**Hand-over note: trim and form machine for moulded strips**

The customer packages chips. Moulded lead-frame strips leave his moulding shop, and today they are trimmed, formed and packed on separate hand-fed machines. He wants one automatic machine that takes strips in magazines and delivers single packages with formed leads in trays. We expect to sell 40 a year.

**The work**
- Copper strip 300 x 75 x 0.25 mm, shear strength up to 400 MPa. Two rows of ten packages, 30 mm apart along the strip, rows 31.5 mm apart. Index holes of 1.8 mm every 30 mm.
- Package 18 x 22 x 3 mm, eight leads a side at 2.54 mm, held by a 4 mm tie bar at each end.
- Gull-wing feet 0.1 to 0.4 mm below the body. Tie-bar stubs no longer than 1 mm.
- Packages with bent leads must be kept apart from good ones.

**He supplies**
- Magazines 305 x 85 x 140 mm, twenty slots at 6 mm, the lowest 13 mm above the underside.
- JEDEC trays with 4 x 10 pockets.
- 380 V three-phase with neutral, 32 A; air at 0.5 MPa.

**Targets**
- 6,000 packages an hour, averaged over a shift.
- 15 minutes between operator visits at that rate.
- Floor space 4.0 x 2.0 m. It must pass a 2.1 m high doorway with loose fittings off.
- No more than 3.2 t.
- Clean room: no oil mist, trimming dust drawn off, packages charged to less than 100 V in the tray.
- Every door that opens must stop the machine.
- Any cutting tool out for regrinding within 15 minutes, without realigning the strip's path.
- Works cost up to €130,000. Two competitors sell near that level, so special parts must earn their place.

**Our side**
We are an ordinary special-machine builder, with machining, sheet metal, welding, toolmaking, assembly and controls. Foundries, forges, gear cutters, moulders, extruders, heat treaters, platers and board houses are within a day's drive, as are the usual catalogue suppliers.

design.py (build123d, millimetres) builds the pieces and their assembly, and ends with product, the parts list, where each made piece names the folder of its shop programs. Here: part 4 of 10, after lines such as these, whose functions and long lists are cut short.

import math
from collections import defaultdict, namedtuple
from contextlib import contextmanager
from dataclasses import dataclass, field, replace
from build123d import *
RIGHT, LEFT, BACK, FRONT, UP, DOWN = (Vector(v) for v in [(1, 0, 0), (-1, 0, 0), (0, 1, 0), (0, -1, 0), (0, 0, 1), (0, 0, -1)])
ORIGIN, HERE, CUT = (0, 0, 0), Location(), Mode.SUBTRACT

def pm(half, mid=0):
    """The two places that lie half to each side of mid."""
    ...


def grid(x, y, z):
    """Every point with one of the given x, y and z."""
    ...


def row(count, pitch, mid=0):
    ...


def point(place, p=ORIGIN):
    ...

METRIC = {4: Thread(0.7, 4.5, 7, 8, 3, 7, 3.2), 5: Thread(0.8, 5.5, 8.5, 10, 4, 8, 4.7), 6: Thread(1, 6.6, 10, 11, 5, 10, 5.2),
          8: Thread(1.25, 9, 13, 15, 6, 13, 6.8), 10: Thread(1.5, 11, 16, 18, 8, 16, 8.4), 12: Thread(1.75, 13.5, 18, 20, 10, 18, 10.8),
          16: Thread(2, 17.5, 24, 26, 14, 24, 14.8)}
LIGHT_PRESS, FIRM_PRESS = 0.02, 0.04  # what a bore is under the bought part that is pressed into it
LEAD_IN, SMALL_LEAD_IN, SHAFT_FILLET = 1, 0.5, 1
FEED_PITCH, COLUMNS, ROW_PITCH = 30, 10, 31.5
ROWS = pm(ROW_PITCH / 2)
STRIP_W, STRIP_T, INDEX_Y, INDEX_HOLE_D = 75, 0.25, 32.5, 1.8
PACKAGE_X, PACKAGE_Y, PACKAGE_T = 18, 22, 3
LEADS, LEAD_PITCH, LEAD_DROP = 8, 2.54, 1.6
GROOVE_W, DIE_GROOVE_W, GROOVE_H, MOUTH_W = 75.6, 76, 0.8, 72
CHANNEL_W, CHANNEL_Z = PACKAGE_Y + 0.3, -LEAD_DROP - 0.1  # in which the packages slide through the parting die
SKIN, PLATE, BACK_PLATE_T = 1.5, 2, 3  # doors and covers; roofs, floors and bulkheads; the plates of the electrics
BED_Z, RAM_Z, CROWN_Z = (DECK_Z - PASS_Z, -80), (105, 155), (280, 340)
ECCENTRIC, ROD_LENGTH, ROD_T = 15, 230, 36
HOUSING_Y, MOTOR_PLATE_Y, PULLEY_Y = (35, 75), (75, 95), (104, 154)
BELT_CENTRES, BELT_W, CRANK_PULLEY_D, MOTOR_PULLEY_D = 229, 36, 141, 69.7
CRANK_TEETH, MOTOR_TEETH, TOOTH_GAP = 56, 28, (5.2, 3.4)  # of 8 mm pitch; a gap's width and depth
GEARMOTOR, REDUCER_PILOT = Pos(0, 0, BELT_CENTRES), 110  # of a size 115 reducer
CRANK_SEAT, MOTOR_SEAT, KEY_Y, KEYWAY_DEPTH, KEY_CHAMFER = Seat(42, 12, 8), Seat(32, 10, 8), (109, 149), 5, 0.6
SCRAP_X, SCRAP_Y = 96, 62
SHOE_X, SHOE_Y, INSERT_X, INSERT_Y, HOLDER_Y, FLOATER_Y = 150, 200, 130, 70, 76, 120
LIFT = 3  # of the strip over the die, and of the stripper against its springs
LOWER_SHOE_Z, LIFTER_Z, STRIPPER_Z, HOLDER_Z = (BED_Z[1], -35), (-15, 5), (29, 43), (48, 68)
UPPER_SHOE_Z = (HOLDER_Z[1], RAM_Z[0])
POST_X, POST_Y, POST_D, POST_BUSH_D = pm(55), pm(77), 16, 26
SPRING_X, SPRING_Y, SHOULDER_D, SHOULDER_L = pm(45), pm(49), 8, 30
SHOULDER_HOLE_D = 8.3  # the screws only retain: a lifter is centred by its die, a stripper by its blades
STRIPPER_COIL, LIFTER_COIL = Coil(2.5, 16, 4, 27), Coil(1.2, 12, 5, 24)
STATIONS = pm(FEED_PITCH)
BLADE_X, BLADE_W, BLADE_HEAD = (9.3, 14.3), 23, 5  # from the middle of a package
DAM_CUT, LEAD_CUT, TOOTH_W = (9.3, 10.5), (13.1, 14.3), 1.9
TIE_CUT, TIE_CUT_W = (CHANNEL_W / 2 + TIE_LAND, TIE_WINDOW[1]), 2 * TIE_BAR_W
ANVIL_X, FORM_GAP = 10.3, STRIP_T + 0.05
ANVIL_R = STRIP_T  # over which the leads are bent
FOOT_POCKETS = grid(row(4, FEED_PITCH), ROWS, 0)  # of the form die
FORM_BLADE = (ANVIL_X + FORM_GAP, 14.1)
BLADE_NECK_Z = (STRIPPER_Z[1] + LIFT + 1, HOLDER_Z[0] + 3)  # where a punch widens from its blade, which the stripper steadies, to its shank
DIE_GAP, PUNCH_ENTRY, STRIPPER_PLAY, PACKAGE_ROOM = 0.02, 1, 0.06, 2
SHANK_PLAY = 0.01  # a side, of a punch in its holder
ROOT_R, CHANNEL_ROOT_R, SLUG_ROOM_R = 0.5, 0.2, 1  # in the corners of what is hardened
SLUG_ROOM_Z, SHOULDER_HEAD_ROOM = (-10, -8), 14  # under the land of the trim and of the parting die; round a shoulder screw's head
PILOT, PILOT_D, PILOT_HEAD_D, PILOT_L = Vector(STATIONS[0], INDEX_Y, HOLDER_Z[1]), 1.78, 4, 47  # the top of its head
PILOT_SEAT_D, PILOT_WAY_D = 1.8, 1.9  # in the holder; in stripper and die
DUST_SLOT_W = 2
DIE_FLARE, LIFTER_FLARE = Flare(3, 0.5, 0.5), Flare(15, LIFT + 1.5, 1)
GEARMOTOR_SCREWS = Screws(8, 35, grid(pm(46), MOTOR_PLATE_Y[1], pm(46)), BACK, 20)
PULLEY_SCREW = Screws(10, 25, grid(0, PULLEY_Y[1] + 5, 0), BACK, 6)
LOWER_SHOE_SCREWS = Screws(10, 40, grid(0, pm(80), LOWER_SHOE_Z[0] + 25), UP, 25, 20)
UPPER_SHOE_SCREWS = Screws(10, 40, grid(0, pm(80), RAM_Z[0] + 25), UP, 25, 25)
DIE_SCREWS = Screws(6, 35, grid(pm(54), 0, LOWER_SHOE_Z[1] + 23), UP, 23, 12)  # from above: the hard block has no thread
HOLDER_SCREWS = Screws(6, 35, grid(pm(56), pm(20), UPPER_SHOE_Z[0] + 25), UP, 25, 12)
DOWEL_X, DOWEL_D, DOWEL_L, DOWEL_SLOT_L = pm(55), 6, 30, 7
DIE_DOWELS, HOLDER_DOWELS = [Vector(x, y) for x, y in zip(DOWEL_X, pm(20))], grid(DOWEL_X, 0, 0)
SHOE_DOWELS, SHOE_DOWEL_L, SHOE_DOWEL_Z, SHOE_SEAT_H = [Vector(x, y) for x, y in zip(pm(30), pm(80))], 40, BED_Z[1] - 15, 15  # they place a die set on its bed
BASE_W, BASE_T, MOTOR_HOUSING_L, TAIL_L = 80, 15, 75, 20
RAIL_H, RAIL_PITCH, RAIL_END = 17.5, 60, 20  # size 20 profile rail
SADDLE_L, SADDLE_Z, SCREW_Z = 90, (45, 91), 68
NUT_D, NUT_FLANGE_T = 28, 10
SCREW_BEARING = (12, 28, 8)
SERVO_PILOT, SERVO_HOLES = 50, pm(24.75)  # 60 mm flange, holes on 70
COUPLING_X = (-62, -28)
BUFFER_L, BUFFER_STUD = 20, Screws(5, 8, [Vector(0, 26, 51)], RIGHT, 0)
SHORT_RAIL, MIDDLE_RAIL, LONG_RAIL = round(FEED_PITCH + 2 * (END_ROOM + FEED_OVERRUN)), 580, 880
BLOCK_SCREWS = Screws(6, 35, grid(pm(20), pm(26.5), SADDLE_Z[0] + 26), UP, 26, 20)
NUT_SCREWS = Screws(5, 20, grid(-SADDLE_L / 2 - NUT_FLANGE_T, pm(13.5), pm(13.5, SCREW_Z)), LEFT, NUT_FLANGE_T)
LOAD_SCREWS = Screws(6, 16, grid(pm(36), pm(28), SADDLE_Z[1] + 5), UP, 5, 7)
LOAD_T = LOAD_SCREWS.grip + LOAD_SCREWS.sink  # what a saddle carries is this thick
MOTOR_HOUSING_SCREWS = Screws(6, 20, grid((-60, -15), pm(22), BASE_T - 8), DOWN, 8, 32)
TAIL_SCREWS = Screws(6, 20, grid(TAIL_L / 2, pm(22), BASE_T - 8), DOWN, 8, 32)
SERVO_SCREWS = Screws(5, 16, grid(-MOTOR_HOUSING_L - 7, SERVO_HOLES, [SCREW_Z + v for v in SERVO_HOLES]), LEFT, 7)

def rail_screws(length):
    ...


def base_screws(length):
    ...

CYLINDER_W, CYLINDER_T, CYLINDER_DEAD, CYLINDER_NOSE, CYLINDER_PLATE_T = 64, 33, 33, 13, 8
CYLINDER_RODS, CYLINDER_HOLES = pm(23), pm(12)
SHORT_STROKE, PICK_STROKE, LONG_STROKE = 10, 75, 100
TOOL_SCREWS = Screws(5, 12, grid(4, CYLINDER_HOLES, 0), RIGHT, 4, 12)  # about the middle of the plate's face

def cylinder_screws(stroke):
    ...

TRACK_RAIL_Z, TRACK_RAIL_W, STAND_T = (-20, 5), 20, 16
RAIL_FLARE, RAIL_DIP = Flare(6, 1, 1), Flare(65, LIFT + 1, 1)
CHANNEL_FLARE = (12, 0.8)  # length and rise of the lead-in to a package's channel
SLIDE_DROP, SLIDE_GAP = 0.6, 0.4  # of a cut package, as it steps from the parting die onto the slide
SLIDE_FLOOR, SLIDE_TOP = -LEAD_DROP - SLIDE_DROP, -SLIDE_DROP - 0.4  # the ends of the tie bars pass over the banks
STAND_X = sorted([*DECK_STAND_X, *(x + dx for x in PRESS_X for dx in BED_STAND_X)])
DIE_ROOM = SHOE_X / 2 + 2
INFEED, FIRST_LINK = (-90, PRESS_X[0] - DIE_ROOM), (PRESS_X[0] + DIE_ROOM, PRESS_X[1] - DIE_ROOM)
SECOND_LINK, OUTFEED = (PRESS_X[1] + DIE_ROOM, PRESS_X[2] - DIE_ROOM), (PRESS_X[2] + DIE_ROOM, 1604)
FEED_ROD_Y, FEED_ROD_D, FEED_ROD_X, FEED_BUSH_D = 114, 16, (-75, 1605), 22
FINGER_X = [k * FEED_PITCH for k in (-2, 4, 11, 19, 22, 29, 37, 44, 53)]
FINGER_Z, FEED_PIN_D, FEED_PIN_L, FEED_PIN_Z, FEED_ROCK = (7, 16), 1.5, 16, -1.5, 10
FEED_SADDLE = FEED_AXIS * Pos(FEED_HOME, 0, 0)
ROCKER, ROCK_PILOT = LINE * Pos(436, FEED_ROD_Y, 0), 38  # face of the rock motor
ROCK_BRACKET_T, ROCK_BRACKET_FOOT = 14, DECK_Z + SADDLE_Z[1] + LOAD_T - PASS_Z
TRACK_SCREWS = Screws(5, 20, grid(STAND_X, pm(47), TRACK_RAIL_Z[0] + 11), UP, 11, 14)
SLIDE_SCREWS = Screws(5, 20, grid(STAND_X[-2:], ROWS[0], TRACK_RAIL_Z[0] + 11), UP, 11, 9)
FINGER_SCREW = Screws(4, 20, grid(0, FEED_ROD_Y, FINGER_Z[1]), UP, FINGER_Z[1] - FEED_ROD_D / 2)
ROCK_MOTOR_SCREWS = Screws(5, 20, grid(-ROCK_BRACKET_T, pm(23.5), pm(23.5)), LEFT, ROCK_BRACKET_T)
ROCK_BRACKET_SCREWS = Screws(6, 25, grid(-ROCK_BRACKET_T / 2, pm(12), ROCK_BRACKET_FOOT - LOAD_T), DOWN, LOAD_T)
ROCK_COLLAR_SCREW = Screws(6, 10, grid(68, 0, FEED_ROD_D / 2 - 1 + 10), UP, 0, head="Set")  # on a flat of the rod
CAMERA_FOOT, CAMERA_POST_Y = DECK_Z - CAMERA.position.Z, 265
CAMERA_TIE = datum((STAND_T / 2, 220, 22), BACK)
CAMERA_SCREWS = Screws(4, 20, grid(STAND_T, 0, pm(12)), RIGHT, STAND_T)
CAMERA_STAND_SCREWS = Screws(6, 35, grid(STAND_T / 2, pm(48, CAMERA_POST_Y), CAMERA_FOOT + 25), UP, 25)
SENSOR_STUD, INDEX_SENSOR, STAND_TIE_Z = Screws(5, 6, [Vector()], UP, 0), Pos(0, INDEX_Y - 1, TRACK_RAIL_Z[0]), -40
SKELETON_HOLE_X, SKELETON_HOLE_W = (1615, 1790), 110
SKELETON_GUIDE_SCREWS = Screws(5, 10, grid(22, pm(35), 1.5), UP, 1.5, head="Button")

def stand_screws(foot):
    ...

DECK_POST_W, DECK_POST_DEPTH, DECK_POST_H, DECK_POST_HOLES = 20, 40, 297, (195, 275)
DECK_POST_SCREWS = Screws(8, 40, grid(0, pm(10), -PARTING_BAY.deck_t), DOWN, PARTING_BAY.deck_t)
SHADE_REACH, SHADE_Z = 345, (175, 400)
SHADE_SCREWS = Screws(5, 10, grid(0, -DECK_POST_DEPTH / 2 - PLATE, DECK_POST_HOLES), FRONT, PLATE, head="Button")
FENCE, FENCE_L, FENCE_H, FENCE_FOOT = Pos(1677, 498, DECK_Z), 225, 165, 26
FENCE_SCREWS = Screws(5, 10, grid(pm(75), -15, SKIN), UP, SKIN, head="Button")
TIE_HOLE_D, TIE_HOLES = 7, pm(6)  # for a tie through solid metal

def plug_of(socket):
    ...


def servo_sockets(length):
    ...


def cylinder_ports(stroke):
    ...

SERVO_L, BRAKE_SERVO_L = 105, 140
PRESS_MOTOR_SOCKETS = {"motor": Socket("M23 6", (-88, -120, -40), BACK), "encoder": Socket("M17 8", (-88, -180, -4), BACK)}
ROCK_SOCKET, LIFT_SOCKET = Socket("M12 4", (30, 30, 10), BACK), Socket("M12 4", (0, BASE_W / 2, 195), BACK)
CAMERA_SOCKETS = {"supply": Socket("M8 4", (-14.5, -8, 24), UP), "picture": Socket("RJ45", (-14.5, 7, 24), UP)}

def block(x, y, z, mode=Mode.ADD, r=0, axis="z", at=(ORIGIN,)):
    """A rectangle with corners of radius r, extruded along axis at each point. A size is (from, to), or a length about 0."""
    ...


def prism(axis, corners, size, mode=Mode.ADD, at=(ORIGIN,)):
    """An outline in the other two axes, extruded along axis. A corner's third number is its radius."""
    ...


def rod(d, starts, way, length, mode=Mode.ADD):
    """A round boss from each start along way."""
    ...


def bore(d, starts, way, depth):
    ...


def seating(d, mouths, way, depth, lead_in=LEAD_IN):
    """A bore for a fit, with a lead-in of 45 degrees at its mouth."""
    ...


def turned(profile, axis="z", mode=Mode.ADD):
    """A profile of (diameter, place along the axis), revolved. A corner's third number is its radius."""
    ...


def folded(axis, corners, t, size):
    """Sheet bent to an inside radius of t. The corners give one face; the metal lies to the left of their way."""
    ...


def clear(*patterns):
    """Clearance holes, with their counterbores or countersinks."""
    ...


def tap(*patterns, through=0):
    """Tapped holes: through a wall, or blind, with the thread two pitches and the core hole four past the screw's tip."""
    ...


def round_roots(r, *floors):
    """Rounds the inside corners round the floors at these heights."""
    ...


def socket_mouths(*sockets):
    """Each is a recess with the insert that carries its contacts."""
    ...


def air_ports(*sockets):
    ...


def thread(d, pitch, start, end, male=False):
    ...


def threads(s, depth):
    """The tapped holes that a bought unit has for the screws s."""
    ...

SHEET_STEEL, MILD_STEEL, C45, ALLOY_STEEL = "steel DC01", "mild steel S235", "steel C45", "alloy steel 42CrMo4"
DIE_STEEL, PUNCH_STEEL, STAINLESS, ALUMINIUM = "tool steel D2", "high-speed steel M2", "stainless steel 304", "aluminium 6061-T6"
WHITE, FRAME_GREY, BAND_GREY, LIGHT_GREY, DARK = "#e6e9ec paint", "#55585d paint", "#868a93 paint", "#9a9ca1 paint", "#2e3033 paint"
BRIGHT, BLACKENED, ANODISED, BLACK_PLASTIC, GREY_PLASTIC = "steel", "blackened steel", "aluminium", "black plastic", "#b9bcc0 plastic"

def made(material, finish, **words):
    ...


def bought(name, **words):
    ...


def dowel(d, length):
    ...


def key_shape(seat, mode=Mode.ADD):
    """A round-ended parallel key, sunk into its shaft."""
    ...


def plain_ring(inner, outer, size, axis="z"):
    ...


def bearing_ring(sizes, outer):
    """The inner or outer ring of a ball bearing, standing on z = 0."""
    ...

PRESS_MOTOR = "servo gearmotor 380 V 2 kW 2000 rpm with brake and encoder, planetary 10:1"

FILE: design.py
@bought(PRESS_MOTOR, finish="black paint", material="steel", grams=17500, threads=threads(GEARMOTOR_SCREWS, 18))
def make_press_motor():
    face = MOTOR_PLATE_Y[0]
    with BuildPart() as p:
        rod(REDUCER_PILOT - 0.05, (0, face, 0), BACK, 10)
        block(115, (face - 25, face), 115, r=10, axis="y")
        rod(112, (0, face - 25, 0), FRONT, 75)
        block(130, (face - 300, face - 100), 130, r=18, axis="y")
        rod(96, (0, face - 300, 0), FRONT, 28)
        for s in PRESS_MOTOR_SOCKETS.values():  # angled toward the rear
            block((-13, 28), (-36, -10), 26, r=4, axis="y", at=[s.at])
            rod(plug_of(s).mouth + 3, s.at, FRONT, 10)
        socket_mouths(*PRESS_MOTOR_SOCKETS.values())
        bore(MOTOR_SEAT.d + 8.1, (0, face + 10, 0), FRONT, 70)
        tap(GEARMOTOR_SCREWS, through=18)
    return p.part


@bought(PRESS_MOTOR, finish=BRIGHT, material="steel", grams=1100, threads=threads(PULLEY_SCREW, 24))
def make_press_motor_shaft():
    with BuildPart() as p:
        rod(MOTOR_SEAT.d + 8, (0, PULLEY_Y[0], 0), FRONT, PULLEY_Y[0] - MOTOR_PLATE_Y[0] + 59.9)
        rod(MOTOR_SEAT.d, (0, PULLEY_Y[0], 0), BACK, PULLEY_Y[1] - PULLEY_Y[0] - 1)
        key_shape(MOTOR_SEAT, CUT)
        tap(PULLEY_SCREW, through=24)
    return p.part


def pulley(d, teeth, seat):
    """A flanged timing pulley; d is over the tips of its teeth."""
    a, b = pm(BELT_W / 2 + 1, sum(PULLEY_Y) / 2)
    hub = seat.d + 24
    with BuildPart() as p:
        turned([(seat.d, PULLEY_Y[0]), (hub, PULLEY_Y[0]), (hub, a - 2), (d + 10, a - 2), (d + 10, a), (d, a), (d, b), (d + 10, b),
                (d + 10, b + 2), (hub, b + 2), (hub, PULLEY_Y[1]), (seat.d, PULLEY_Y[1])], "y")
        block(seat.key_w, PULLEY_Y, (0, seat.d / 2 + 3.3), CUT)
        with BuildSketch(Plane.XZ.offset(-b)):
            with PolarLocations(d / 2, teeth):
                SlotOverall(2 * TOOTH_GAP[1], TOOTH_GAP[0])
        extrude(amount=b - a, mode=CUT)
    return p.part


@bought("timing pulley 8M, 56 teeth, for a 36 belt, bore 42 with keyway", finish=BRIGHT, material="steel", grams=4700)
def make_crank_pulley():
    return pulley(CRANK_PULLEY_D, CRANK_TEETH, CRANK_SEAT)


@bought("timing pulley 8M, 28 teeth, for a 36 belt, bore 32 with keyway", finish=BRIGHT, material="steel", grams=1100)
def make_motor_pulley():
    return pulley(MOTOR_PULLEY_D, MOTOR_TEETH, MOTOR_SEAT)


def parallel_key(seat):
    with BuildPart() as p:
        key_shape(seat)
        chamfer(p.edges().filter_by(Plane.XY), KEY_CHAMFER)
    return p.part


@bought("parallel key DIN 6885 A 12x8x40", finish=BRIGHT, material=C45, grams=28)
def make_crank_key():
    return parallel_key(CRANK_SEAT)


@bought("parallel key DIN 6885 A 10x8x40", finish=BRIGHT, material=C45, grams=24)
def make_motor_key():
    return parallel_key(MOTOR_SEAT)


@made(C45, BLACKENED)
def make_shaft_end_washer():
    return plain_ring(METRIC[10].clear, 54, (PULLEY_Y[1], PULLEY_SCREW.points[0].Y), "y")


@bought("timing belt 8M-800-36, carbon cords", finish="black rubber", material="rubber PU", grams=140)
def make_press_belt():
    sine = (CRANK_PULLEY_D - MOTOR_PULLEY_D) / 2 / BELT_CENTRES
    cosine = math.sqrt(1 - sine ** 2)
    with BuildPart() as p:
        with BuildSketch(Plane.XZ.offset(-sum(PULLEY_Y) / 2)):
            for back, mode in ((3, Mode.ADD), (0, CUT)):
                large, small = CRANK_PULLEY_D / 2 + back, MOTOR_PULLEY_D / 2 + back
                low, high = ([(side * r * cosine, z + r * sine) for side in (1, -1)] for r, z in ((large, 0), (small, BELT_CENTRES)))
                with BuildLine():
                    Line(low[0], high[0])
                    ThreePointArc(high[0], (0, BELT_CENTRES + small), high[1])
                    Line(high[1], low[1])
                    ThreePointArc(low[1], (0, -large), low[0])
                make_face(mode=mode)
        extrude(amount=BELT_W / 2, both=True)
    return p.part


# ---------------------------------------------------------------- die sets

def lead_blades(*stations):
    """Where the punches stand that work on the leads: at both sides of each package."""
    return [Pos(x, y, 0) * Rot(0, 0, turn) for x in stations for y in ROWS for turn in (0, 180)]


def tie_blades():
    return [Pos(0, y, 0) * Rot(0, 0, turn) for y in ROWS for turn in (90, 270)]


def blade_slots(blades, across, width, z, play, r=0, teeth=(0,), relieved=False):
    """An opening for each punch, or for each of its teeth, with play a side. Where it guides a shank, its corners are relieved."""
    sizes = (across[1] - across[0] + 2 * play, width + 2 * play)
    with BuildSketch(Plane.XY.offset(z[0])) as slots:
        with Locations(*[b * Pos(sum(across) / 2, y, 0) for b in blades for y in teeth]):
            if r:
                RectangleRounded(*sizes, r)
            else:
                Rectangle(*sizes)
        if relieved:
            with Locations(*slots.vertices()):
                Circle(ROOT_R)
    extrude(slots.sketch, z[1] - z[0], mode=CUT)


def dowel_holes(dowels, z, press=0):
    bore(DOWEL_D - press, [q + UP * z[0] for q in dowels], UP, z[1] - z[0])


def dowel_seats(dowels, z):
    """A hole for the first dowel, and for the second a slot that points at it."""
    first, second = dowels
    dowel_holes([first], z)
    with BuildSketch(Plane(second + UP * z[0], second - first, UP)) as slot:
        SlotOverall(DOWEL_SLOT_L, DOWEL_D)
    extrude(slot.sketch, z[1] - z[0], mode=CUT)


def pilot_hole(d):
    bore(d, PILOT, DOWN, PILOT.Z - LOWER_SHOE_Z[1])


@made(C45, "nickel")
def make_lower_shoe():
    with BuildPart() as p:
        block(SHOE_X, SHOE_Y, LOWER_SHOE_Z, r=6)
        block(SCRAP_X, SCRAP_Y, LOWER_SHOE_Z, CUT, r=9)
        seating(POST_D - FIRM_PRESS, grid(POST_X, POST_Y, LOWER_SHOE_Z[1]), DOWN, LOWER_SHOE_Z[1] - LOWER_SHOE_Z[0])
        bore(6, grid(SPRING_X, SPRING_Y, LOWER_SHOE_Z[1]), DOWN, 13)
        bore(5, grid(SPRING_X, SPRING_Y, LOWER_SHOE_Z[1]), DOWN, 16)
        dowel_holes(DIE_DOWELS, LOWER_SHOE_Z, LIGHT_PRESS)
        dowel_seats(SHOE_DOWELS, (LOWER_SHOE_Z[0], LOWER_SHOE_Z[0] + SHOE_SEAT_H))
        bore(DOWEL_D + 3, [q + UP * LOWER_SHOE_Z[1] for q in SHOE_DOWELS], DOWN, LOWER_SHOE_Z[1] - LOWER_SHOE_Z[0] - SHOE_SEAT_H)
        clear(LOWER_SHOE_SCREWS)
        tap(DIE_SCREWS)
    return p.part


@made(C45, "nickel")
def make_upper_shoe():
    with BuildPart() as p:
        block(SHOE_X, SHOE_Y, UPPER_SHOE_Z, r=6)
        seating(POST_BUSH_D - LIGHT_PRESS, grid(POST_X, POST_Y, UPPER_SHOE_Z[0]), UP, UPPER_SHOE_Z[1] - UPPER_SHOE_Z[0])
        bore(6, grid(SPRING_X, SPRING_Y, UPPER_SHOE_Z[0]), UP, 13)
        bore(5, grid(SPRING_X, SPRING_Y, UPPER_SHOE_Z[0]), UP, 16)
        dowel_holes(HOLDER_DOWELS, UPPER_SHOE_Z, LIGHT_PRESS)
        clear(HOLDER_SCREWS)
        tap(UPPER_SHOE_SCREWS)
    return p.part


@bought("die guide post 16 x 150, hardened and ground", finish=BRIGHT, material="bearing steel 100Cr6", grams=235)
def make_guide_post():
    with BuildPart() as p:
        rod(POST_D, ORIGIN, UP, 150)
        chamfer(p.edges().filter_by(GeomType.CIRCLE), 1.5)
    return p.part


@bought("die guide bush 16 x 26 x 60, self-lubricating", finish="bronze", material="bronze CuAl10", grams=150)
def make_guide_bush():
    return plain_ring(POST_D + 0.04, POST_BUSH_D, (-28, 32))


@bought(f"ISO2338 {DOWEL_D}x{DOWEL_L}")
def make_die_dowel():
    return dowel(DOWEL_D, DOWEL_L)


@bought(f"pull-out dowel {DOWEL_D} x {SHOE_DOWEL_L}, hardened, with M4 thread and air flat", finish=BRIGHT, material="steel", grams=8,
        threads=[thread(4, 0.7, (0, 0, SHOE_DOWEL_L), (0, 0, SHOE_DOWEL_L - 10))])
def make_shoe_dowel():
    """Pulled out upward before a die set slides off its bed."""
    with BuildPart() as p:
        rod(DOWEL_D, ORIGIN, UP, SHOE_DOWEL_L)
        chamfer(p.edges().filter_by(GeomType.CIRCLE), DOWEL_D / 10)
        bore(4, (0, 0, SHOE_DOWEL_L), DOWN, 10)
    return p.part


def die_blank(top, x=INSERT_X, y=INSERT_Y):
    block(x, y, (LOWER_SHOE_Z[1], top), r=4)
    dowel_seats(DIE_DOWELS, (LOWER_SHOE_Z[1], top))
    pilot_hole(PILOT_WAY_D)
    clear(DIE_SCREWS)
    round_roots(ROOT_R, DIE_SCREWS.points[0].Z)


def die_pockets(x, y, depth, at):
    block(x, y, (-LIFT - depth, -LIFT), CUT, r=1.6, at=at)
    round_roots(ROOT_R, -LIFT - depth)


def package_pockets():
    die_pockets(2 * BLADE_X[0], BLADE_W + 1, 2, grid(row(5, FEED_PITCH), ROWS, 0))


def slug_rooms(width, top, stations):
    """The slugs fall free below the land."""
    block(width, SCRAP_Y - 2, (LOWER_SHOE_Z[1], top), CUT, r=5.5, at=grid(stations, 0, 0))
    round_roots(SLUG_ROOM_R, top)


@made(DIE_STEEL, BRIGHT)
def make_trim_die():
    """Each opening runs on past its punch into round corners, at the ends that don't cut."""
    z = (LOWER_SHOE_Z[1], -LIFT)
    with BuildPart() as p:
        die_blank(-LIFT)
        package_pockets()
        slug_rooms(34, SLUG_ROOM_Z[0], STATIONS)
        blade_slots(lead_blades(STATIONS[0]), (DAM_CUT[0] - 2 * ROOT_R, DAM_CUT[1] + ROOT_R), TOOTH_W, z, DIE_GAP, ROOT_R, teeth=row(LEADS + 1, LEAD_PITCH))
        blade_slots(lead_blades(STATIONS[1]), LEAD_CUT, BLADE_W + 2 * ROOT_R, z, DIE_GAP, ROOT_R)
    return p.part


@made(DIE_STEEL, BRIGHT)
def make_form_die():
    """Flash and flakes of plating are sucked away between the leads' feet."""
    with BuildPart() as p:
        die_blank(-LIFT)
        package_pockets()
        die_pockets(FEED_PITCH - 2 * ANVIL_X, BLADE_W + 2, LEAD_DROP, FOOT_POCKETS)
        rims = faces().group_by(Axis.Z)[-1].sort_by(SortBy.AREA)[-1].inner_wires()
        fillet([edge for q in FOOT_POCKETS for edge in rims.sort_by_distance(q)[0].edges()], ANVIL_R)
        block(DUST_SLOT_W, BLADE_W, (LOWER_SHOE_Z[1], -LIFT), CUT, r=ROOT_R, at=FOOT_POCKETS)
    return p.part


def die_flare(side, flare):
    """In x and z."""
    mouth, (length, drop, rise) = side * SHOE_X / 2, flare
    return [(mouth - side * length, 0), (mouth + side * length, -2 * drop), (mouth + side * length, GROOVE_H + 2 * rise), (mouth - side * length, GROOVE_H)]


def strip_groove(flare):
    """Holds the strip by its edges, and is flared at both ends."""
    block(SHOE_X, DIE_GROOVE_W, (0, GROOVE_H), CUT)
    for side in (-1, 1):
        prism("y", die_flare(side, flare), FLOATER_Y, CUT)


def channel_outline(mouth, end):
    """Of a package's channel, in x and y."""
    length, rise = CHANNEL_FLARE
    bank = [(end, CHANNEL_W / 2), (mouth + length, CHANNEL_W / 2), (mouth, CHANNEL_W / 2 + rise)]
    return bank + [(x, -y) for x, y in bank[::-1]]


@made(DIE_STEEL, BRIGHT)
def make_parting_die():
    """Level with the track. Each tie bar lies on two cutting edges at the pass line, the land beside its package and the face under the frame,
    so that its slug is punched right out. The cut packages slide on in two channels, with the flat ends of their tie bars above the lands."""
    lip = GROOVE_H + 1
    with BuildPart() as p:
        die_blank(lip, SHOE_X, 90)
        block(SHOE_X, MOUTH_W, (0, lip), CUT)
        strip_groove(DIE_FLARE)
        prism("z", channel_outline(*pm(SHOE_X / 2)), (CHANNEL_Z, 0), CUT, at=grid(0, ROWS, 0))
        round_roots(CHANNEL_ROOT_R, CHANNEL_Z)
        slug_rooms(26, SLUG_ROOM_Z[1], 0)
        blade_slots(tie_blades(), TIE_CUT, TIE_CUT_W + 2 * ROOT_R, (LOWER_SHOE_Z[1], 0), DIE_GAP, ROOT_R)
    return p.part


def shoulder_holes(seat, out):
    bore(SHOULDER_HEAD_ROOM, grid(SPRING_X, SPRING_Y, seat), out, SHOULDER_L)
    bore(SHOULDER_HOLE_D, grid(SPRING_X, SPRING_Y, seat), -out, SHOULDER_L)
    round_roots(ROOT_R, seat)


@made(DIE_STEEL, BRIGHT)
def make_strip_lifter():
    """Its ramps reach below the dips of the rails, and pick up a strip's leading end."""
    with BuildPart() as p:
        block(SHOE_X, FLOATER_Y, LIFTER_Z, r=6)
        block(INSERT_X + 0.4, INSERT_Y + 0.4, LIFTER_Z, CUT, r=4.2)
        block(SHOE_X, MOUTH_W, (-LIFT, LIFTER_Z[1]), CUT)
        round_roots(ROOT_R, -LIFT)
        strip_groove(LIFTER_FLARE)
        shoulder_holes(LOWER_SHOE_Z[1] + SHOULDER_L, UP)
    return p.part


def stripper_face(die_top):
    return die_top + 2 * ECCENTRIC - LIFT

def stripper(die_top, rooms, *guides):
    """Its face clamps the strip up to each blade. rooms: sizes, corner radius and places of its pockets for the packages; a guide: blades, and their section."""
    face, (x, y, r, places) = stripper_face(die_top), rooms
    with BuildPart() as p:
        block(SHOE_X, FLOATER_Y, STRIPPER_Z, r=6)
        block(INSERT_X, INSERT_Y, (face, STRIPPER_Z[0]), r=4)
        block(x, y, (face, face + PACKAGE_ROOM), CUT, r=r, at=places)
        round_roots(ROOT_R, *{face + PACKAGE_ROOM, STRIPPER_Z[0]})
        for blades, across, width in guides:
            blade_slots(blades, across, width + 2 * ROOT_R, (face, STRIPPER_Z[1]), STRIPPER_PLAY, ROOT_R)
        shoulder_holes(UPPER_SHOE_Z[0] - SHOULDER_L, DOWN)
        pilot_hole(PILOT_WAY_D)
    return p.part


def column_rooms(half):
    """A pocket over each pair of packages; the face between the pockets bears on the leads."""
    return 2 * half, ROW_PITCH + PACKAGE_Y + 7.5, 3.2, grid(row(5, FEED_PITCH), 0, 0)


@bought(f"headed die pilot {PILOT_D} x {PILOT_L}, pointed, hardened and ground", finish=BRIGHT, material=PUNCH_STEEL, grams=1.3)
def make_pilot_pin():
    """Draws the strip true by an index hole before the stripper grips it. Its head is shut in under the shoe, like the punches'."""
    with BuildPart() as p:
        turned([(0, -PILOT_L), (0.6, -PILOT_L), (PILOT_D, 2 - PILOT_L), (PILOT_D, -BLADE_HEAD), (PILOT_HEAD_D, -BLADE_HEAD), (PILOT_HEAD_D, 0), (0, 0)])
    return p.part


@made(DIE_STEEL, BRIGHT)
def make_lead_stripper():
    return stripper(-LIFT, column_rooms(sum(DAM_CUT) / 2), *((lead_blades(x), cut, BLADE_W) for x, cut in zip(STATIONS, (DAM_CUT, LEAD_CUT))))


@made(DIE_STEEL, BRIGHT)
def make_form_stripper():
    """A rib between each pocket and its punch clamps the leads' shoulders on the anvil before the punch meets them: 500 N, where bending takes 260."""
    return stripper(-LIFT, column_rooms(BLADE_X[0]), (lead_blades(*STATIONS), FORM_BLADE, BLADE_W))


@made(DIE_STEEL, BRIGHT)
def make_parting_stripper():
    return stripper(0, (INSERT_X, CHANNEL_W, 0, grid(0, ROWS, 0)), (tie_blades(), TIE_CUT, TIE_CUT_W))


def punch_holder(blades):
    with BuildPart() as p:
        block(INSERT_X, HOLDER_Y, HOLDER_Z, r=4)
        blade_slots(blades, BLADE_X, BLADE_W, HOLDER_Z, SHANK_PLAY, relieved=True)
        blade_slots(blades, BLADE_X, BLADE_W + 6, (HOLDER_Z[1] - BLADE_HEAD, HOLDER_Z[1]), 0.5, r=2)
        dowel_seats(HOLDER_DOWELS, HOLDER_Z)
        pilot_hole(PILOT_SEAT_D)
        bore(PILOT_HEAD_D + 0.5, PILOT, DOWN, BLADE_HEAD)
        tap(HOLDER_SCREWS)
    return p.part


@made(C45, BRIGHT)
def make_lead_punch_holder():
    return punch_holder(lead_blades(*STATIONS))


@made(C45, BRIGHT)
def make_parting_punch_holder():
    return punch_holder(tie_blades())


def blade(tip):
    """A headed blade punch; tip is its lower end from the package's side outward, at the bottom of the stroke."""
    neck, shank = BLADE_NECK_Z
    inner, outer = ([(side, HOLDER_Z[1]), *[(side, shank), (c[0], neck)] * (c[0] != side)] for side, c in zip(BLADE_X, (tip[0], tip[-1])))
    prism("y", [*inner, *[(c[0], c[1] + 2 * ECCENTRIC, *c[2:]) for c in tip], *outer[::-1]], BLADE_W)
    block(BLADE_X, BLADE_W + 4, (HOLDER_Z[1] - BLADE_HEAD, HOLDER_Z[1]))


@made(PUNCH_STEEL, BRIGHT)
def make_dam_bar_punch():
    edge = -LIFT - PUNCH_ENTRY
    with BuildPart() as p:
        blade([(DAM_CUT[0], edge), (DAM_CUT[1], edge + 0.1)])
        block(BLADE_X, LEAD_PITCH - TOOTH_W, (0, edge + 2 * ECCENTRIC + 3.5), CUT, at=grid(0, row(LEADS + 2, LEAD_PITCH), 0))
    return p.part


@made(PUNCH_STEEL, BRIGHT)
def make_lead_cut_punch():
    edge = -LIFT - PUNCH_ENTRY
    with BuildPart() as p:
        blade([(LEAD_CUT[0], edge), (LEAD_CUT[1], edge + 0.2)])
    return p.part


@made(PUNCH_STEEL, BRIGHT)
def make_preform_punch():
    foot = -LIFT - LEAD_DROP + 2 * STRIP_T
    with BuildPart() as p:
        blade([(FORM_BLADE[0], foot + LEAD_DROP), (ANVIL_X + 2.5, foot, 1), (FORM_BLADE[1], foot)])
    return p.part


@made(PUNCH_STEEL, BRIGHT)
def make_form_punch():
    foot = -LIFT - LEAD_DROP + STRIP_T
    with BuildPart() as p:
        blade([(FORM_BLADE[0], foot, 0.3), (FORM_BLADE[1], foot)])
    return p.part


@made(PUNCH_STEEL, BRIGHT)
def make_tie_bar_punch():
    """Its flat end shears both ends of the slug at once."""
    neck, shank = BLADE_NECK_Z
    with BuildPart() as p:
        blade([(x, -PUNCH_ENTRY) for x in TIE_CUT])
        for side in (-1, 1):
            prism("x", [(side * w / 2, z) for w, z in ((TIE_CUT_W, 0), (TIE_CUT_W, neck), (BLADE_W, shank), (BLADE_W, 0))], BLADE_X, CUT)
    return p.part


@bought("shoulder screw ISO 7379 8 x 30, M6", finish=BLACKENED, material="steel", grams=19,
        threads=[thread(6, 1, (0, 0, -SHOULDER_L), (0, 0, -SHOULDER_L - 11), True)])
def make_shoulder_screw():
    with BuildPart() as p:
        turned([(0, -SHOULDER_L - 11), (6, -SHOULDER_L - 11), (6, -SHOULDER_L), (SHOULDER_D - 0.04, -SHOULDER_L), (SHOULDER_D - 0.04, 0), (13, 0), (13, 5.5), (0, 5.5)])
        with BuildSketch(Plane.XY.offset(5.5)):
            RegularPolygon(2, 6, major_radius=False)
        extrude(amount=-3, mode=CUT)
    return p.part


def coil_spring(coil, fitted):
    return plain_ring(coil.outer - 2 * coil.wire, coil.outer, (0, fitted))


@made("spring steel", BLACKENED)
def make_stripper_spring():
    return coil_spring(STRIPPER_COIL, UPPER_SHOE_Z[0] - STRIPPER_Z[1])


@made("spring steel", BRIGHT)
def make_lifter_spring():
    return coil_spring(LIFTER_COIL, LIFTER_Z[0] - LOWER_SHOE_Z[1])


# ---------------------------------------------------------------- ball-screw axes and cylinders

def axis_base(length, underside=0, width=BASE_W + 36):
    block((-MOTOR_HOUSING_L, length + TAIL_L), width, (underside, BASE_T))
    clear(MOTOR_HOUSING_SCREWS, TAIL_SCREWS.at(Pos(length, 0, 0)))
    tap(rail_screws(length), through=0 if underside else BASE_T)


@made(ALUMINIUM, ANODISED)
def make_feed_base():
    with BuildPart() as p:
        axis_base(SHORT_RAIL)
        clear(base_screws(SHORT_RAIL))
    return p.part


@made(ALUMINIUM, ANODISED)
def make_axis_base():
    with BuildPart() as p:
        axis_base(MIDDLE_RAIL)
        clear(base_screws(MIDDLE_RAIL))
    return p.part


def rail_section(play=0):
    half = [(10, 0), (10, 5), (7.5, 7.5), (7.5, 10), (10, 12.5), (10, RAIL_H + play)]
    return [(y + play, BASE_T + z) for y, z in half] + [(-y - play, BASE_T + z) for y, z in half[::-1]]


def guide_rail(length):
    with BuildPart() as p:
        prism("x", rail_section(), (0, length))
        clear(rail_screws(length))
    return p.part


def rail_words(length):
    return bought(f"linear guide rail, size 20, {length} long", finish=BRIGHT, material="steel", grams=round(2.2 * length))


@rail_words(SHORT_RAIL)
def make_feed_guide_rail():
    return guide_rail(SHORT_RAIL)


@rail_words(MIDDLE_RAIL)
def make_axis_guide_rail():
    return guide_rail(MIDDLE_RAIL)


@rail_words(LONG_RAIL)
def make_gantry_guide_rail():
    return guide_rail(LONG_RAIL)


@bought("linear guide block, size 20, long, flanged, with wipers", finish=BRIGHT, material="steel", grams=520, threads=threads(BLOCK_SCREWS, 10))
def make_guide_block():
    with BuildPart() as p:
        block(SADDLE_L, 43, (BASE_T + 4.6, SADDLE_Z[0] - 1))
        block(65, 63, (SADDLE_Z[0] - 10, SADDLE_Z[0]))
        prism("x", rail_section(0.05), SADDLE_L, CUT)
        tap(BLOCK_SCREWS, through=10)
    return p.part


@made(ALUMINIUM, ANODISED)
def make_saddle():
    with BuildPart() as p:
        block(SADDLE_L, BASE_W - 4, SADDLE_Z, r=3)
        seating(NUT_D, (-SADDLE_L / 2, 0, SCREW_Z), RIGHT, SADDLE_L)
        clear(BLOCK_SCREWS)
        tap(NUT_SCREWS, LOAD_SCREWS)
    return p.part


def ball_screw(length):
    journal, width = SCREW_BEARING[0], SCREW_BEARING[2]
    with BuildPart() as p:
        turned([(0, -43), (10, -43), (10, -width - 4), (journal, -width - 4), (journal, 0), (16, 0), (16, length), (journal, length),
                (journal, length + width), (0, length + width)], "x")
    return p.part


def ball_nut():
    seat = -SADDLE_L / 2
    with BuildPart() as p:
        rod(48, (seat, 0, SCREW_Z), LEFT, NUT_FLANGE_T)
        block((seat - NUT_FLANGE_T, seat), 48, pm(20, SCREW_Z), Mode.INTERSECT)
        rod(NUT_D - 0.04, (seat, 0, SCREW_Z), RIGHT, 40)
        bore(16.1, (seat - NUT_FLANGE_T, 0, SCREW_Z), RIGHT, SADDLE_L)
        clear(NUT_SCREWS)
    return p.part


def screw_words(lead, length, grams):
    return bought(f"ball screw 16 x {lead}, {length} between its journals, with flanged nut", finish=BRIGHT, material="steel", grams=grams)


@screw_words(5, SHORT_RAIL, 280)
def make_feed_screw():
    return ball_screw(SHORT_RAIL)


@screw_words(5, SHORT_RAIL, 200)
def make_feed_nut():
    return ball_nut()


@screw_words(5, MIDDLE_RAIL, 900)
def make_axis_screw():
    return ball_screw(MIDDLE_RAIL)


@screw_words(5, MIDDLE_RAIL, 200)
def make_axis_nut():
    return ball_nut()


@screw_words(16, LONG_RAIL, 1350)
def make_gantry_screw():
    return ball_screw(LONG_RAIL)


@screw_words(16, LONG_RAIL, 200)
def make_gantry_nut():
    return ball_nut()


@bought("BEARING 6001")
def make_screw_bearing_inner():
    return bearing_ring(SCREW_BEARING, False)


@bought("BEARING 6001")
def make_screw_bearing_outer():
    return bearing_ring(SCREW_BEARING, True)


def screw_bearing_seat(way):
    seating(SCREW_BEARING[1] - LIGHT_PRESS, (0, 0, SCREW_Z), way, SCREW_BEARING[2], SMALL_LEAD_IN)
    bore(SCREW_BEARING[1] - 5, (0, 0, SCREW_Z), way, TAIL_L)
    tap(replace(BUFFER_STUD, out=-way))


@made(ALUMINIUM, ANODISED)
def make_motor_housing():
    with BuildPart() as p:
        block((-MOTOR_HOUSING_L, 0), 66, (BASE_T, SCREW_Z + 32))
        block((-60, -TAIL_L), 44, (SCREW_Z - 20, SCREW_Z + 32), CUT, r=7)  # a key reaches the coupling
        screw_bearing_seat(LEFT)
        seating(SERVO_PILOT, (-MOTOR_HOUSING_L, 0, SCREW_Z), RIGHT, 4, SMALL_LEAD_IN)
        bore(36, (-MOTOR_HOUSING_L, 0, SCREW_Z), RIGHT, 22)
        tap(MOTOR_HOUSING_SCREWS, SERVO_SCREWS)
    return p.part


@made(ALUMINIUM, ANODISED)
def make_tail_housing():
    with BuildPart() as p:
        prism("x", [(-33, BASE_T), (33, BASE_T), (33, SCREW_Z + 21, 8), (-33, SCREW_Z + 21, 8)], (0, TAIL_L))
        screw_bearing_seat(RIGHT)
        tap(TAIL_SCREWS)
    return p.part


@bought(f"end buffer 11 x {BUFFER_L} on an M5 stud", finish="#c9892b plastic", material="rubber PU", grams=5, threads=[thread(5, 0.8, ORIGIN, (0, 0, -8), True)])
def make_end_buffer():
    with BuildPart() as p:
        turned([(0, -BUFFER_STUD.length), (BUFFER_STUD.d, -BUFFER_STUD.length), (BUFFER_STUD.d, 0), (11, 0), (10, BUFFER_L), (0, BUFFER_L)])
    return p.part


@bought("clamp disc coupling 30 x 34, bores 14 and 10", finish=ANODISED, material="aluminium", grams=55)
def make_shaft_coupling():
    (a, b), mid = COUPLING_X, sum(COUPLING_X) / 2
    with BuildPart() as p:
        turned([(14, a), (30, a), (30, mid - 3), (24, mid - 3), (24, mid + 3), (30, mid + 3), (30, b), (10, b), (10, mid + 1), (14, mid + 1)], "x")
    return p.part


def servo_case(length):
    face, sockets = -MOTOR_HOUSING_L, servo_sockets(length).values()
    with BuildPart() as p:
        block((face - length, face), 60, pm(30, SCREW_Z), r=4, axis="x")
        block((face - length, face - SERVO_SCREWS.grip), 22, 22, CUT, r=5, axis="x", at=grid(0, pm(30), pm(30, SCREW_Z)))
        rod(SERVO_PILOT - 0.04, (face, 0, SCREW_Z), RIGHT, 3)
        block(22, (-14, 0), 22, r=3, axis="y", at=[s.at for s in sockets])
        socket_mouths(*sockets)
        bore(14.1, (face + 3, 0, SCREW_Z), LEFT, 63)
        clear(SERVO_SCREWS)
    return p.part


def servo_shaft():
    with BuildPart() as p:
        rod(14, (-MOTOR_HOUSING_L + 30, 0, 0), LEFT, 89.9)
    return p.part


SERVO = "servo motor 220 V 400 W 3000 rpm with absolute encoder"


@bought(SERVO, finish="black paint", material="aluminium", grams=1200)
def make_servo_motor():
    return servo_case(SERVO_L)


@bought(SERVO, finish=BRIGHT, material="steel", grams=110)
def make_servo_shaft():
    return servo_shaft()


@bought(SERVO + " and brake", finish="black paint", material="aluminium", grams=1700)
def make_brake_servo_motor():
    return servo_case(BRAKE_SERVO_L)


@bought(SERVO + " and brake", finish=BRIGHT, material="steel", grams=110)
def make_brake_servo_shaft():
    return servo_shaft()


def cylinder_body(stroke):
    length = CYLINDER_DEAD + stroke
    with BuildPart() as p:
        block((-length, 0), CYLINDER_W, (0, CYLINDER_T), r=2, axis="x")
        bore(10.06, grid(0, CYLINDER_RODS, CYLINDER_T / 2), LEFT, length)
        bore(8.06, (0, 0, CYLINDER_T / 2), LEFT, length - 3)
        air_ports(cylinder_ports(stroke))
        clear(cylinder_screws(stroke))
    return p.part


def cylinder_slide(stroke):
    """Plate, guide rods and piston rod, about the middle of the plate's face."""
    length = CYLINDER_DEAD + stroke - 3 + CYLINDER_NOSE - CYLINDER_PLATE_T
    with BuildPart() as p:
        block((-CYLINDER_PLATE_T, 0), CYLINDER_W - 2, 25, r=2, axis="x")
        rod(10, grid(-CYLINDER_PLATE_T, CYLINDER_RODS, 0), LEFT, length)
        rod(8, (-CYLINDER_PLATE_T, 0, 0), LEFT, length)
        tap(TOOL_SCREWS, through=CYLINDER_PLATE_T)
    return p.part


def cylinder_words(stroke, slide=False):
    name = f"guided air cylinder, bore 16, stroke {stroke}, with two reed switches"
    if slide:
        return bought(name, finish=BRIGHT, material="steel", grams=130 + 2 * stroke, threads=threads(TOOL_SCREWS, CYLINDER_PLATE_T))
    return bought(name, finish=ANODISED, material="aluminium", grams=150 + 4 * stroke)


@cylinder_words(SHORT_STROKE)
def make_short_cylinder():
    return cylinder_body(SHORT_STROKE)


@cylinder_words(SHORT_STROKE, slide=True)
def make_short_cylinder_slide():
    return cylinder_slide(SHORT_STROKE)


@cylinder_words(PICK_STROKE)
def make_pick_cylinder():
    return cylinder_body(PICK_STROKE)


@cylinder_words(PICK_STROKE, slide=True)
def make_pick_cylinder_slide():
    return cylinder_slide(PICK_STROKE)


@cylinder_words(LONG_STROKE)
def make_long_cylinder():
    return cylinder_body(LONG_STROKE)


@cylinder_words(LONG_STROKE, slide=True)
def make_long_cylinder_slide():
    return cylinder_slide(LONG_STROKE)


# ---------------------------------------------------------------- track and feed

def track_stand(foot):
    ear, top = foot + stand_screws(foot).grip, TRACK_RAIL_Z[0]
    near, far = pm(18, FEED_ROD_Y)
    with BuildPart() as p:
        prism("x", [(-88, foot), (far, foot), (far, 18, 10), (near, 18, 10), (near, ear, 6), (58, ear, 6), (58, top), (-58, top), (-58, ear, 6), (-88, ear)], STAND_T)
        seating(FEED_BUSH_D - FIRM_PRESS, (STAND_T / 2, FEED_ROD_Y, 0), LEFT, STAND_T)
        bore(TIE_HOLE_D, grid(-STAND_T / 2, FEED_ROD_Y, [STAND_TIE_Z + z for z in TIE_HOLES]), RIGHT, STAND_T)
        clear(stand_screws(foot))
        tap(SENSOR_STUD.at(INDEX_SENSOR), *(s.seen_from(Pos(STAND_X[-1], 0, 0)) for s in (TRACK_SCREWS, SLIDE_SCREWS)))
    return p.part


@bought("miniature reflex light sensor 24 V on an M5 stud, with its lead", finish=BLACK_PLASTIC, material="PBT", grams=20,
        threads=[thread(SENSOR_STUD.d, 0.8, ORIGIN, (0, 0, -SENSOR_STUD.length), True)])
def make_reflex_sensor():
    with BuildPart() as p:
        block(16, 8, (0, 15), r=2)
        rod(SENSOR_STUD.d, ORIGIN, DOWN, SENSOR_STUD.length)
        block(10, 6, (14.5, 15), CUT, r=2)  # lens
    return p.part


@bought("miniature reflex light sensor 24 V, side view, range 50, on an M5 stud, with its lead", finish=BLACK_PLASTIC, material="PBT", grams=20,
        threads=[thread(SENSOR_STUD.d, 0.8, ORIGIN, (0, 0, -SENSOR_STUD.length), True)])
def make_stack_sensor():
    """Looks at the side of the lowest empty tray."""
    with BuildPart() as p:
        block(16, 8, (0, 15), r=2)
        rod(SENSOR_STUD.d, ORIGIN, DOWN, SENSOR_STUD.length)
        block(10, (-4, -3.5), (4, 10), CUT, r=2, axis="y")  # lens
    return p.part


@made(ALUMINIUM, ANODISED)
def make_bed_stand():
    return track_stand(BED_Z[1])


@made(ALUMINIUM, ANODISED)
def make_deck_stand():
    return track_stand(BED_Z[0])


@bought("plain bush 16 x 22 x 16, oiled sintered bronze", finish="bronze", material="sintered bronze", grams=20)
def make_feed_bush():
    return plain_ring(FEED_ROD_D + 0.06, FEED_BUSH_D, STAND_T, "x")


def track_sides(ends):
    """The places of the rear rail of a length of track, and of the front one, which is turned round."""
    return [Pos(sum(ends) / 2, 0, 0) * Rot(0, 0, turn) for turn in (0, 180)]


def groove_root(half, flares):
    """In x and y: it lies deeper at both ends of a rail, and ramps in to the strip's edge."""
    deep = GROOVE_W / 2 + RAIL_FLARE.rise
    left, right = ([(side * half, deep), (side * (half - f.length), deep), (side * (half - f.length - RAIL_FLARE.length), GROOVE_W / 2)] for side, f in zip((-1, 1), flares))
    return right + left[::-1]


def track_rail(ends, *flares):
    half = (ends[1] - ends[0]) / 2
    with BuildPart() as p:
        block(2 * half, (MOUTH_W / 2, MOUTH_W / 2 + TRACK_RAIL_W), TRACK_RAIL_Z)
        prism("z", [(half, 0), *groove_root(half, flares), (-half, 0)], (0, GROOVE_H), CUT)
        for side, (length, drop, rise) in zip((-1, 1), flares):
            roof = [(x, GROOVE_H + rise) for x in sorted({half, half - length + RAIL_FLARE.length}, reverse=True)]
            mouth = [(half - length, 0), (half, -drop), *roof, (half - length, GROOVE_H)]
            prism("y", [(side * x, z) for x, z in mouth], GROOVE_W + 2 * RAIL_FLARE.rise, CUT)
        for side in track_sides(ends):
            clear(TRACK_SCREWS.seen_from(side))
    return p.part


rail_steel = made("stainless steel 420", BRIGHT)


@rail_steel
def make_infeed_rail():
    return track_rail(INFEED, RAIL_FLARE, RAIL_DIP)


@rail_steel
def make_front_infeed_rail():
    return track_rail(INFEED, RAIL_DIP, RAIL_FLARE)


@rail_steel
def make_first_link_rail():
    return track_rail(FIRST_LINK, RAIL_DIP, RAIL_DIP)


@rail_steel
def make_second_link_rail():
    return track_rail(SECOND_LINK, RAIL_DIP, RAIL_FLARE)


@rail_steel
def make_front_link_rail():
    return track_rail(SECOND_LINK, RAIL_FLARE, RAIL_DIP)


@rail_steel
def make_outfeed_rail():
    return track_rail(OUTFEED, RAIL_FLARE, RAIL_FLARE)


@made(STAINLESS, BRIGHT)
def make_package_slide():
    """The packages stand lower here, so that the skeleton's cross bars pass over their leads and push their bodies along two channels.
    Before each pick the feed backs off, which frees the leads from under the cross bars."""
    half = (OUTFEED[1] - OUTFEED[0]) / 2
    mouth = -half - DIE_ROOM + SHOE_X / 2 + SLIDE_GAP
    with BuildPart() as p:
        block((mouth, half), MOUTH_W - 10, (TRACK_RAIL_Z[0], SLIDE_TOP))
        prism("z", channel_outline(mouth, half), (SLIDE_FLOOR, 0), CUT, at=grid(0, ROWS, 0))
        clear(SLIDE_SCREWS.seen_from(track_sides(OUTFEED)[0]))
    return p.part


@made("hardened shaft steel", "chrome")
def make_feed_rod():
    with BuildPart() as p:
        rod(FEED_ROD_D, (FEED_ROD_X[0], 0, 0), RIGHT, FEED_ROD_X[1] - FEED_ROD_X[0])
        bore(FINGER_SCREW.d, grid(FINGER_X, 0, FEED_ROD_D / 2), DOWN, FEED_ROD_D)
        block(pm(5, point(ROCKER, ROCK_COLLAR_SCREW.points[0]).X), FEED_ROD_D, (FEED_ROD_D / 2 - 1, FEED_ROD_D), CUT)
    return p.part


@made(ALUMINIUM, ANODISED)
def make_feed_finger():
    (low, high), (near, far) = FINGER_Z, pm(11, FEED_ROD_Y)
    with BuildPart() as p:
        prism("x", [(INDEX_Y - 3.5, low), (near, low, 3), (near, 2), (far, 2), (far, high), (INDEX_Y - 3.5, high)], 10)
        bore(FEED_ROD_D, (-5, FEED_ROD_Y, 0), RIGHT, 10)
        bore(FEED_PIN_D - LIGHT_PRESS, (0, INDEX_Y, low), UP, high - low)
        clear(replace(FINGER_SCREW, grip=high))
    return p.part


@bought(f"straight die pilot {FEED_PIN_D} x {FEED_PIN_L}, pointed, hardened and ground", finish=BRIGHT, material=PUNCH_STEEL, grams=0.2)
def make_feed_pin():
    """Its point finds an index hole that lies 0.65 off; the strip has 0.3 of play each way."""
    with BuildPart() as p:
        turned([(0, 0), (0.5, 0), (FEED_PIN_D, 1.2), (FEED_PIN_D, FEED_PIN_L - 0.2), (FEED_PIN_D - 0.2, FEED_PIN_L), (0, FEED_PIN_L)])
    return p.part


@made(ALUMINIUM, ANODISED)
def make_feed_arm():
    reach = FEED_SADDLE.position.Y - ROCKER.position.Y
    with BuildPart() as p:
        block(SADDLE_L, (-reach - 30, BASE_W / 2), (SADDLE_Z[1], SADDLE_Z[1] + LOAD_T), r=6)
        clear(LOAD_SCREWS, ROCK_BRACKET_SCREWS.at(ROCKER).seen_from(FEED_SADDLE))
    return p.part


@made(ALUMINIUM, ANODISED)
def make_rock_bracket():
    with BuildPart() as p:
        prism("x", [(-30, ROCK_BRACKET_FOOT), (30, ROCK_BRACKET_FOOT), (30, 30, 4), (-30, 30, 4)], (-ROCK_BRACKET_T, 0))
        seating(ROCK_PILOT, ORIGIN, LEFT, ROCK_BRACKET_T, SMALL_LEAD_IN)
        clear(ROCK_MOTOR_SCREWS)
        tap(ROCK_BRACKET_SCREWS)
    return p.part


ROCK_MOTOR = "hollow-shaft stepper motor 24 V 40 W 1 N m with encoder and driver, 60 frame, bore 16"


@bought(ROCK_MOTOR, finish="black paint", material="steel", grams=850, threads=threads(ROCK_MOTOR_SCREWS, 9))
def make_rock_motor():
    with BuildPart() as p:
        block((0, 60), 60, 60, r=5, axis="x")
        rod(ROCK_PILOT - 0.04, ORIGIN, LEFT, 2)
        bore(24.1, (-2, 0, 0), RIGHT, 62)
        tap(ROCK_MOTOR_SCREWS, through=9)
        socket_mouths(ROCK_SOCKET)
    return p.part


@bought(ROCK_MOTOR, finish=BRIGHT, material="steel", grams=200, threads=threads(ROCK_COLLAR_SCREW, 9))
def make_rock_motor_sleeve():
    with BuildPart() as p:
        turned([(FEED_ROD_D + 0.02, -2), (24, -2), (24, 60.2), (34, 60.2), (34, 76), (FEED_ROD_D + 0.02, 76)], "x")
        tap(ROCK_COLLAR_SCREW, through=12)
    return p.part


@made(ALUMINIUM, ANODISED)
def make_camera_stand():
    (near, far), (toe, heel), ear = pm(28, CAMERA_POST_Y), pm(60, CAMERA_POST_Y), CAMERA_FOOT + CAMERA_STAND_SCREWS.grip
    with BuildPart() as p:
        prism("x", [(toe, CAMERA_FOOT), (heel, CAMERA_FOOT), (heel, ear), (far, ear, 8), (far, 22, 20), (-15, 22), (-15, -22), (near, -22, 20),
                    (near, ear, 8), (toe, ear)], (0, STAND_T))
        bore(10, (0, CAMERA_TIE.position.Y, 12), RIGHT, STAND_T)  # for a cable tie
        clear(CAMERA_SCREWS, CAMERA_STAND_SCREWS)
    return p.part


@bought("inspection camera 24 V 8 W with lens and ring light", finish=BLACK_PLASTIC, material="aluminium", grams=330, threads=threads(CAMERA_SCREWS, 6))
def make_camera():
    with BuildPart() as p:
        block((-29, 0), 29, 48, r=2)
        rod(28, (-14.5, 0, -24), DOWN, 55)
        rod(70, (-14.5, 0, -79), DOWN, 18)
        bore(24, (-14.5, 0, -97), UP, 20)
        tap(CAMERA_SCREWS, through=6)
        socket_mouths(*CAMERA_SOCKETS.values())
    return p.part


@made(STAINLESS, "stainless steel")
def make_skeleton_guide():
    """Turns the emptied frame down through the deck."""
    with BuildPart() as p:
        folded("y", [(-90, 190), (0, 100), (0, 0), (35, 0)], SKELETON_GUIDE_SCREWS.grip, SKELETON_HOLE_W - 10)
        clear(SKELETON_GUIDE_SCREWS)
    return p.part


@made(STAINLESS, "stainless steel")
def make_skeleton_fence():
    """Keeps an emptied frame from tipping forward off its hole."""
    with BuildPart() as p:
        folded("x", [(-FENCE_FOOT, 0), (0, 0), (0, FENCE_H)], SKIN, FENCE_L)
        clear(FENCE_SCREWS)
    return p.part


@made(ALUMINIUM, "black anodised aluminium")
def make_deck_post():
    with BuildPart() as p:
        block(DECK_POST_W, DECK_POST_DEPTH, (0, DECK_POST_H))
        tap(DECK_POST_SCREWS, SHADE_SCREWS)
    return p.part


@made(SHEET_STEEL, WHITE)
def make_camera_shade():
    """Screens the camera from the parting die's dust."""
    front, side = -DECK_POST_DEPTH / 2, -DECK_POST_W / 2 - PLATE
    with BuildPart() as p:
        folded("z", [(DECK_POST_W / 2, front), (side, front), (side, SHADE_REACH)], PLATE, SHADE_Z)
        clear(SHADE_SCREWS)
    return p.part
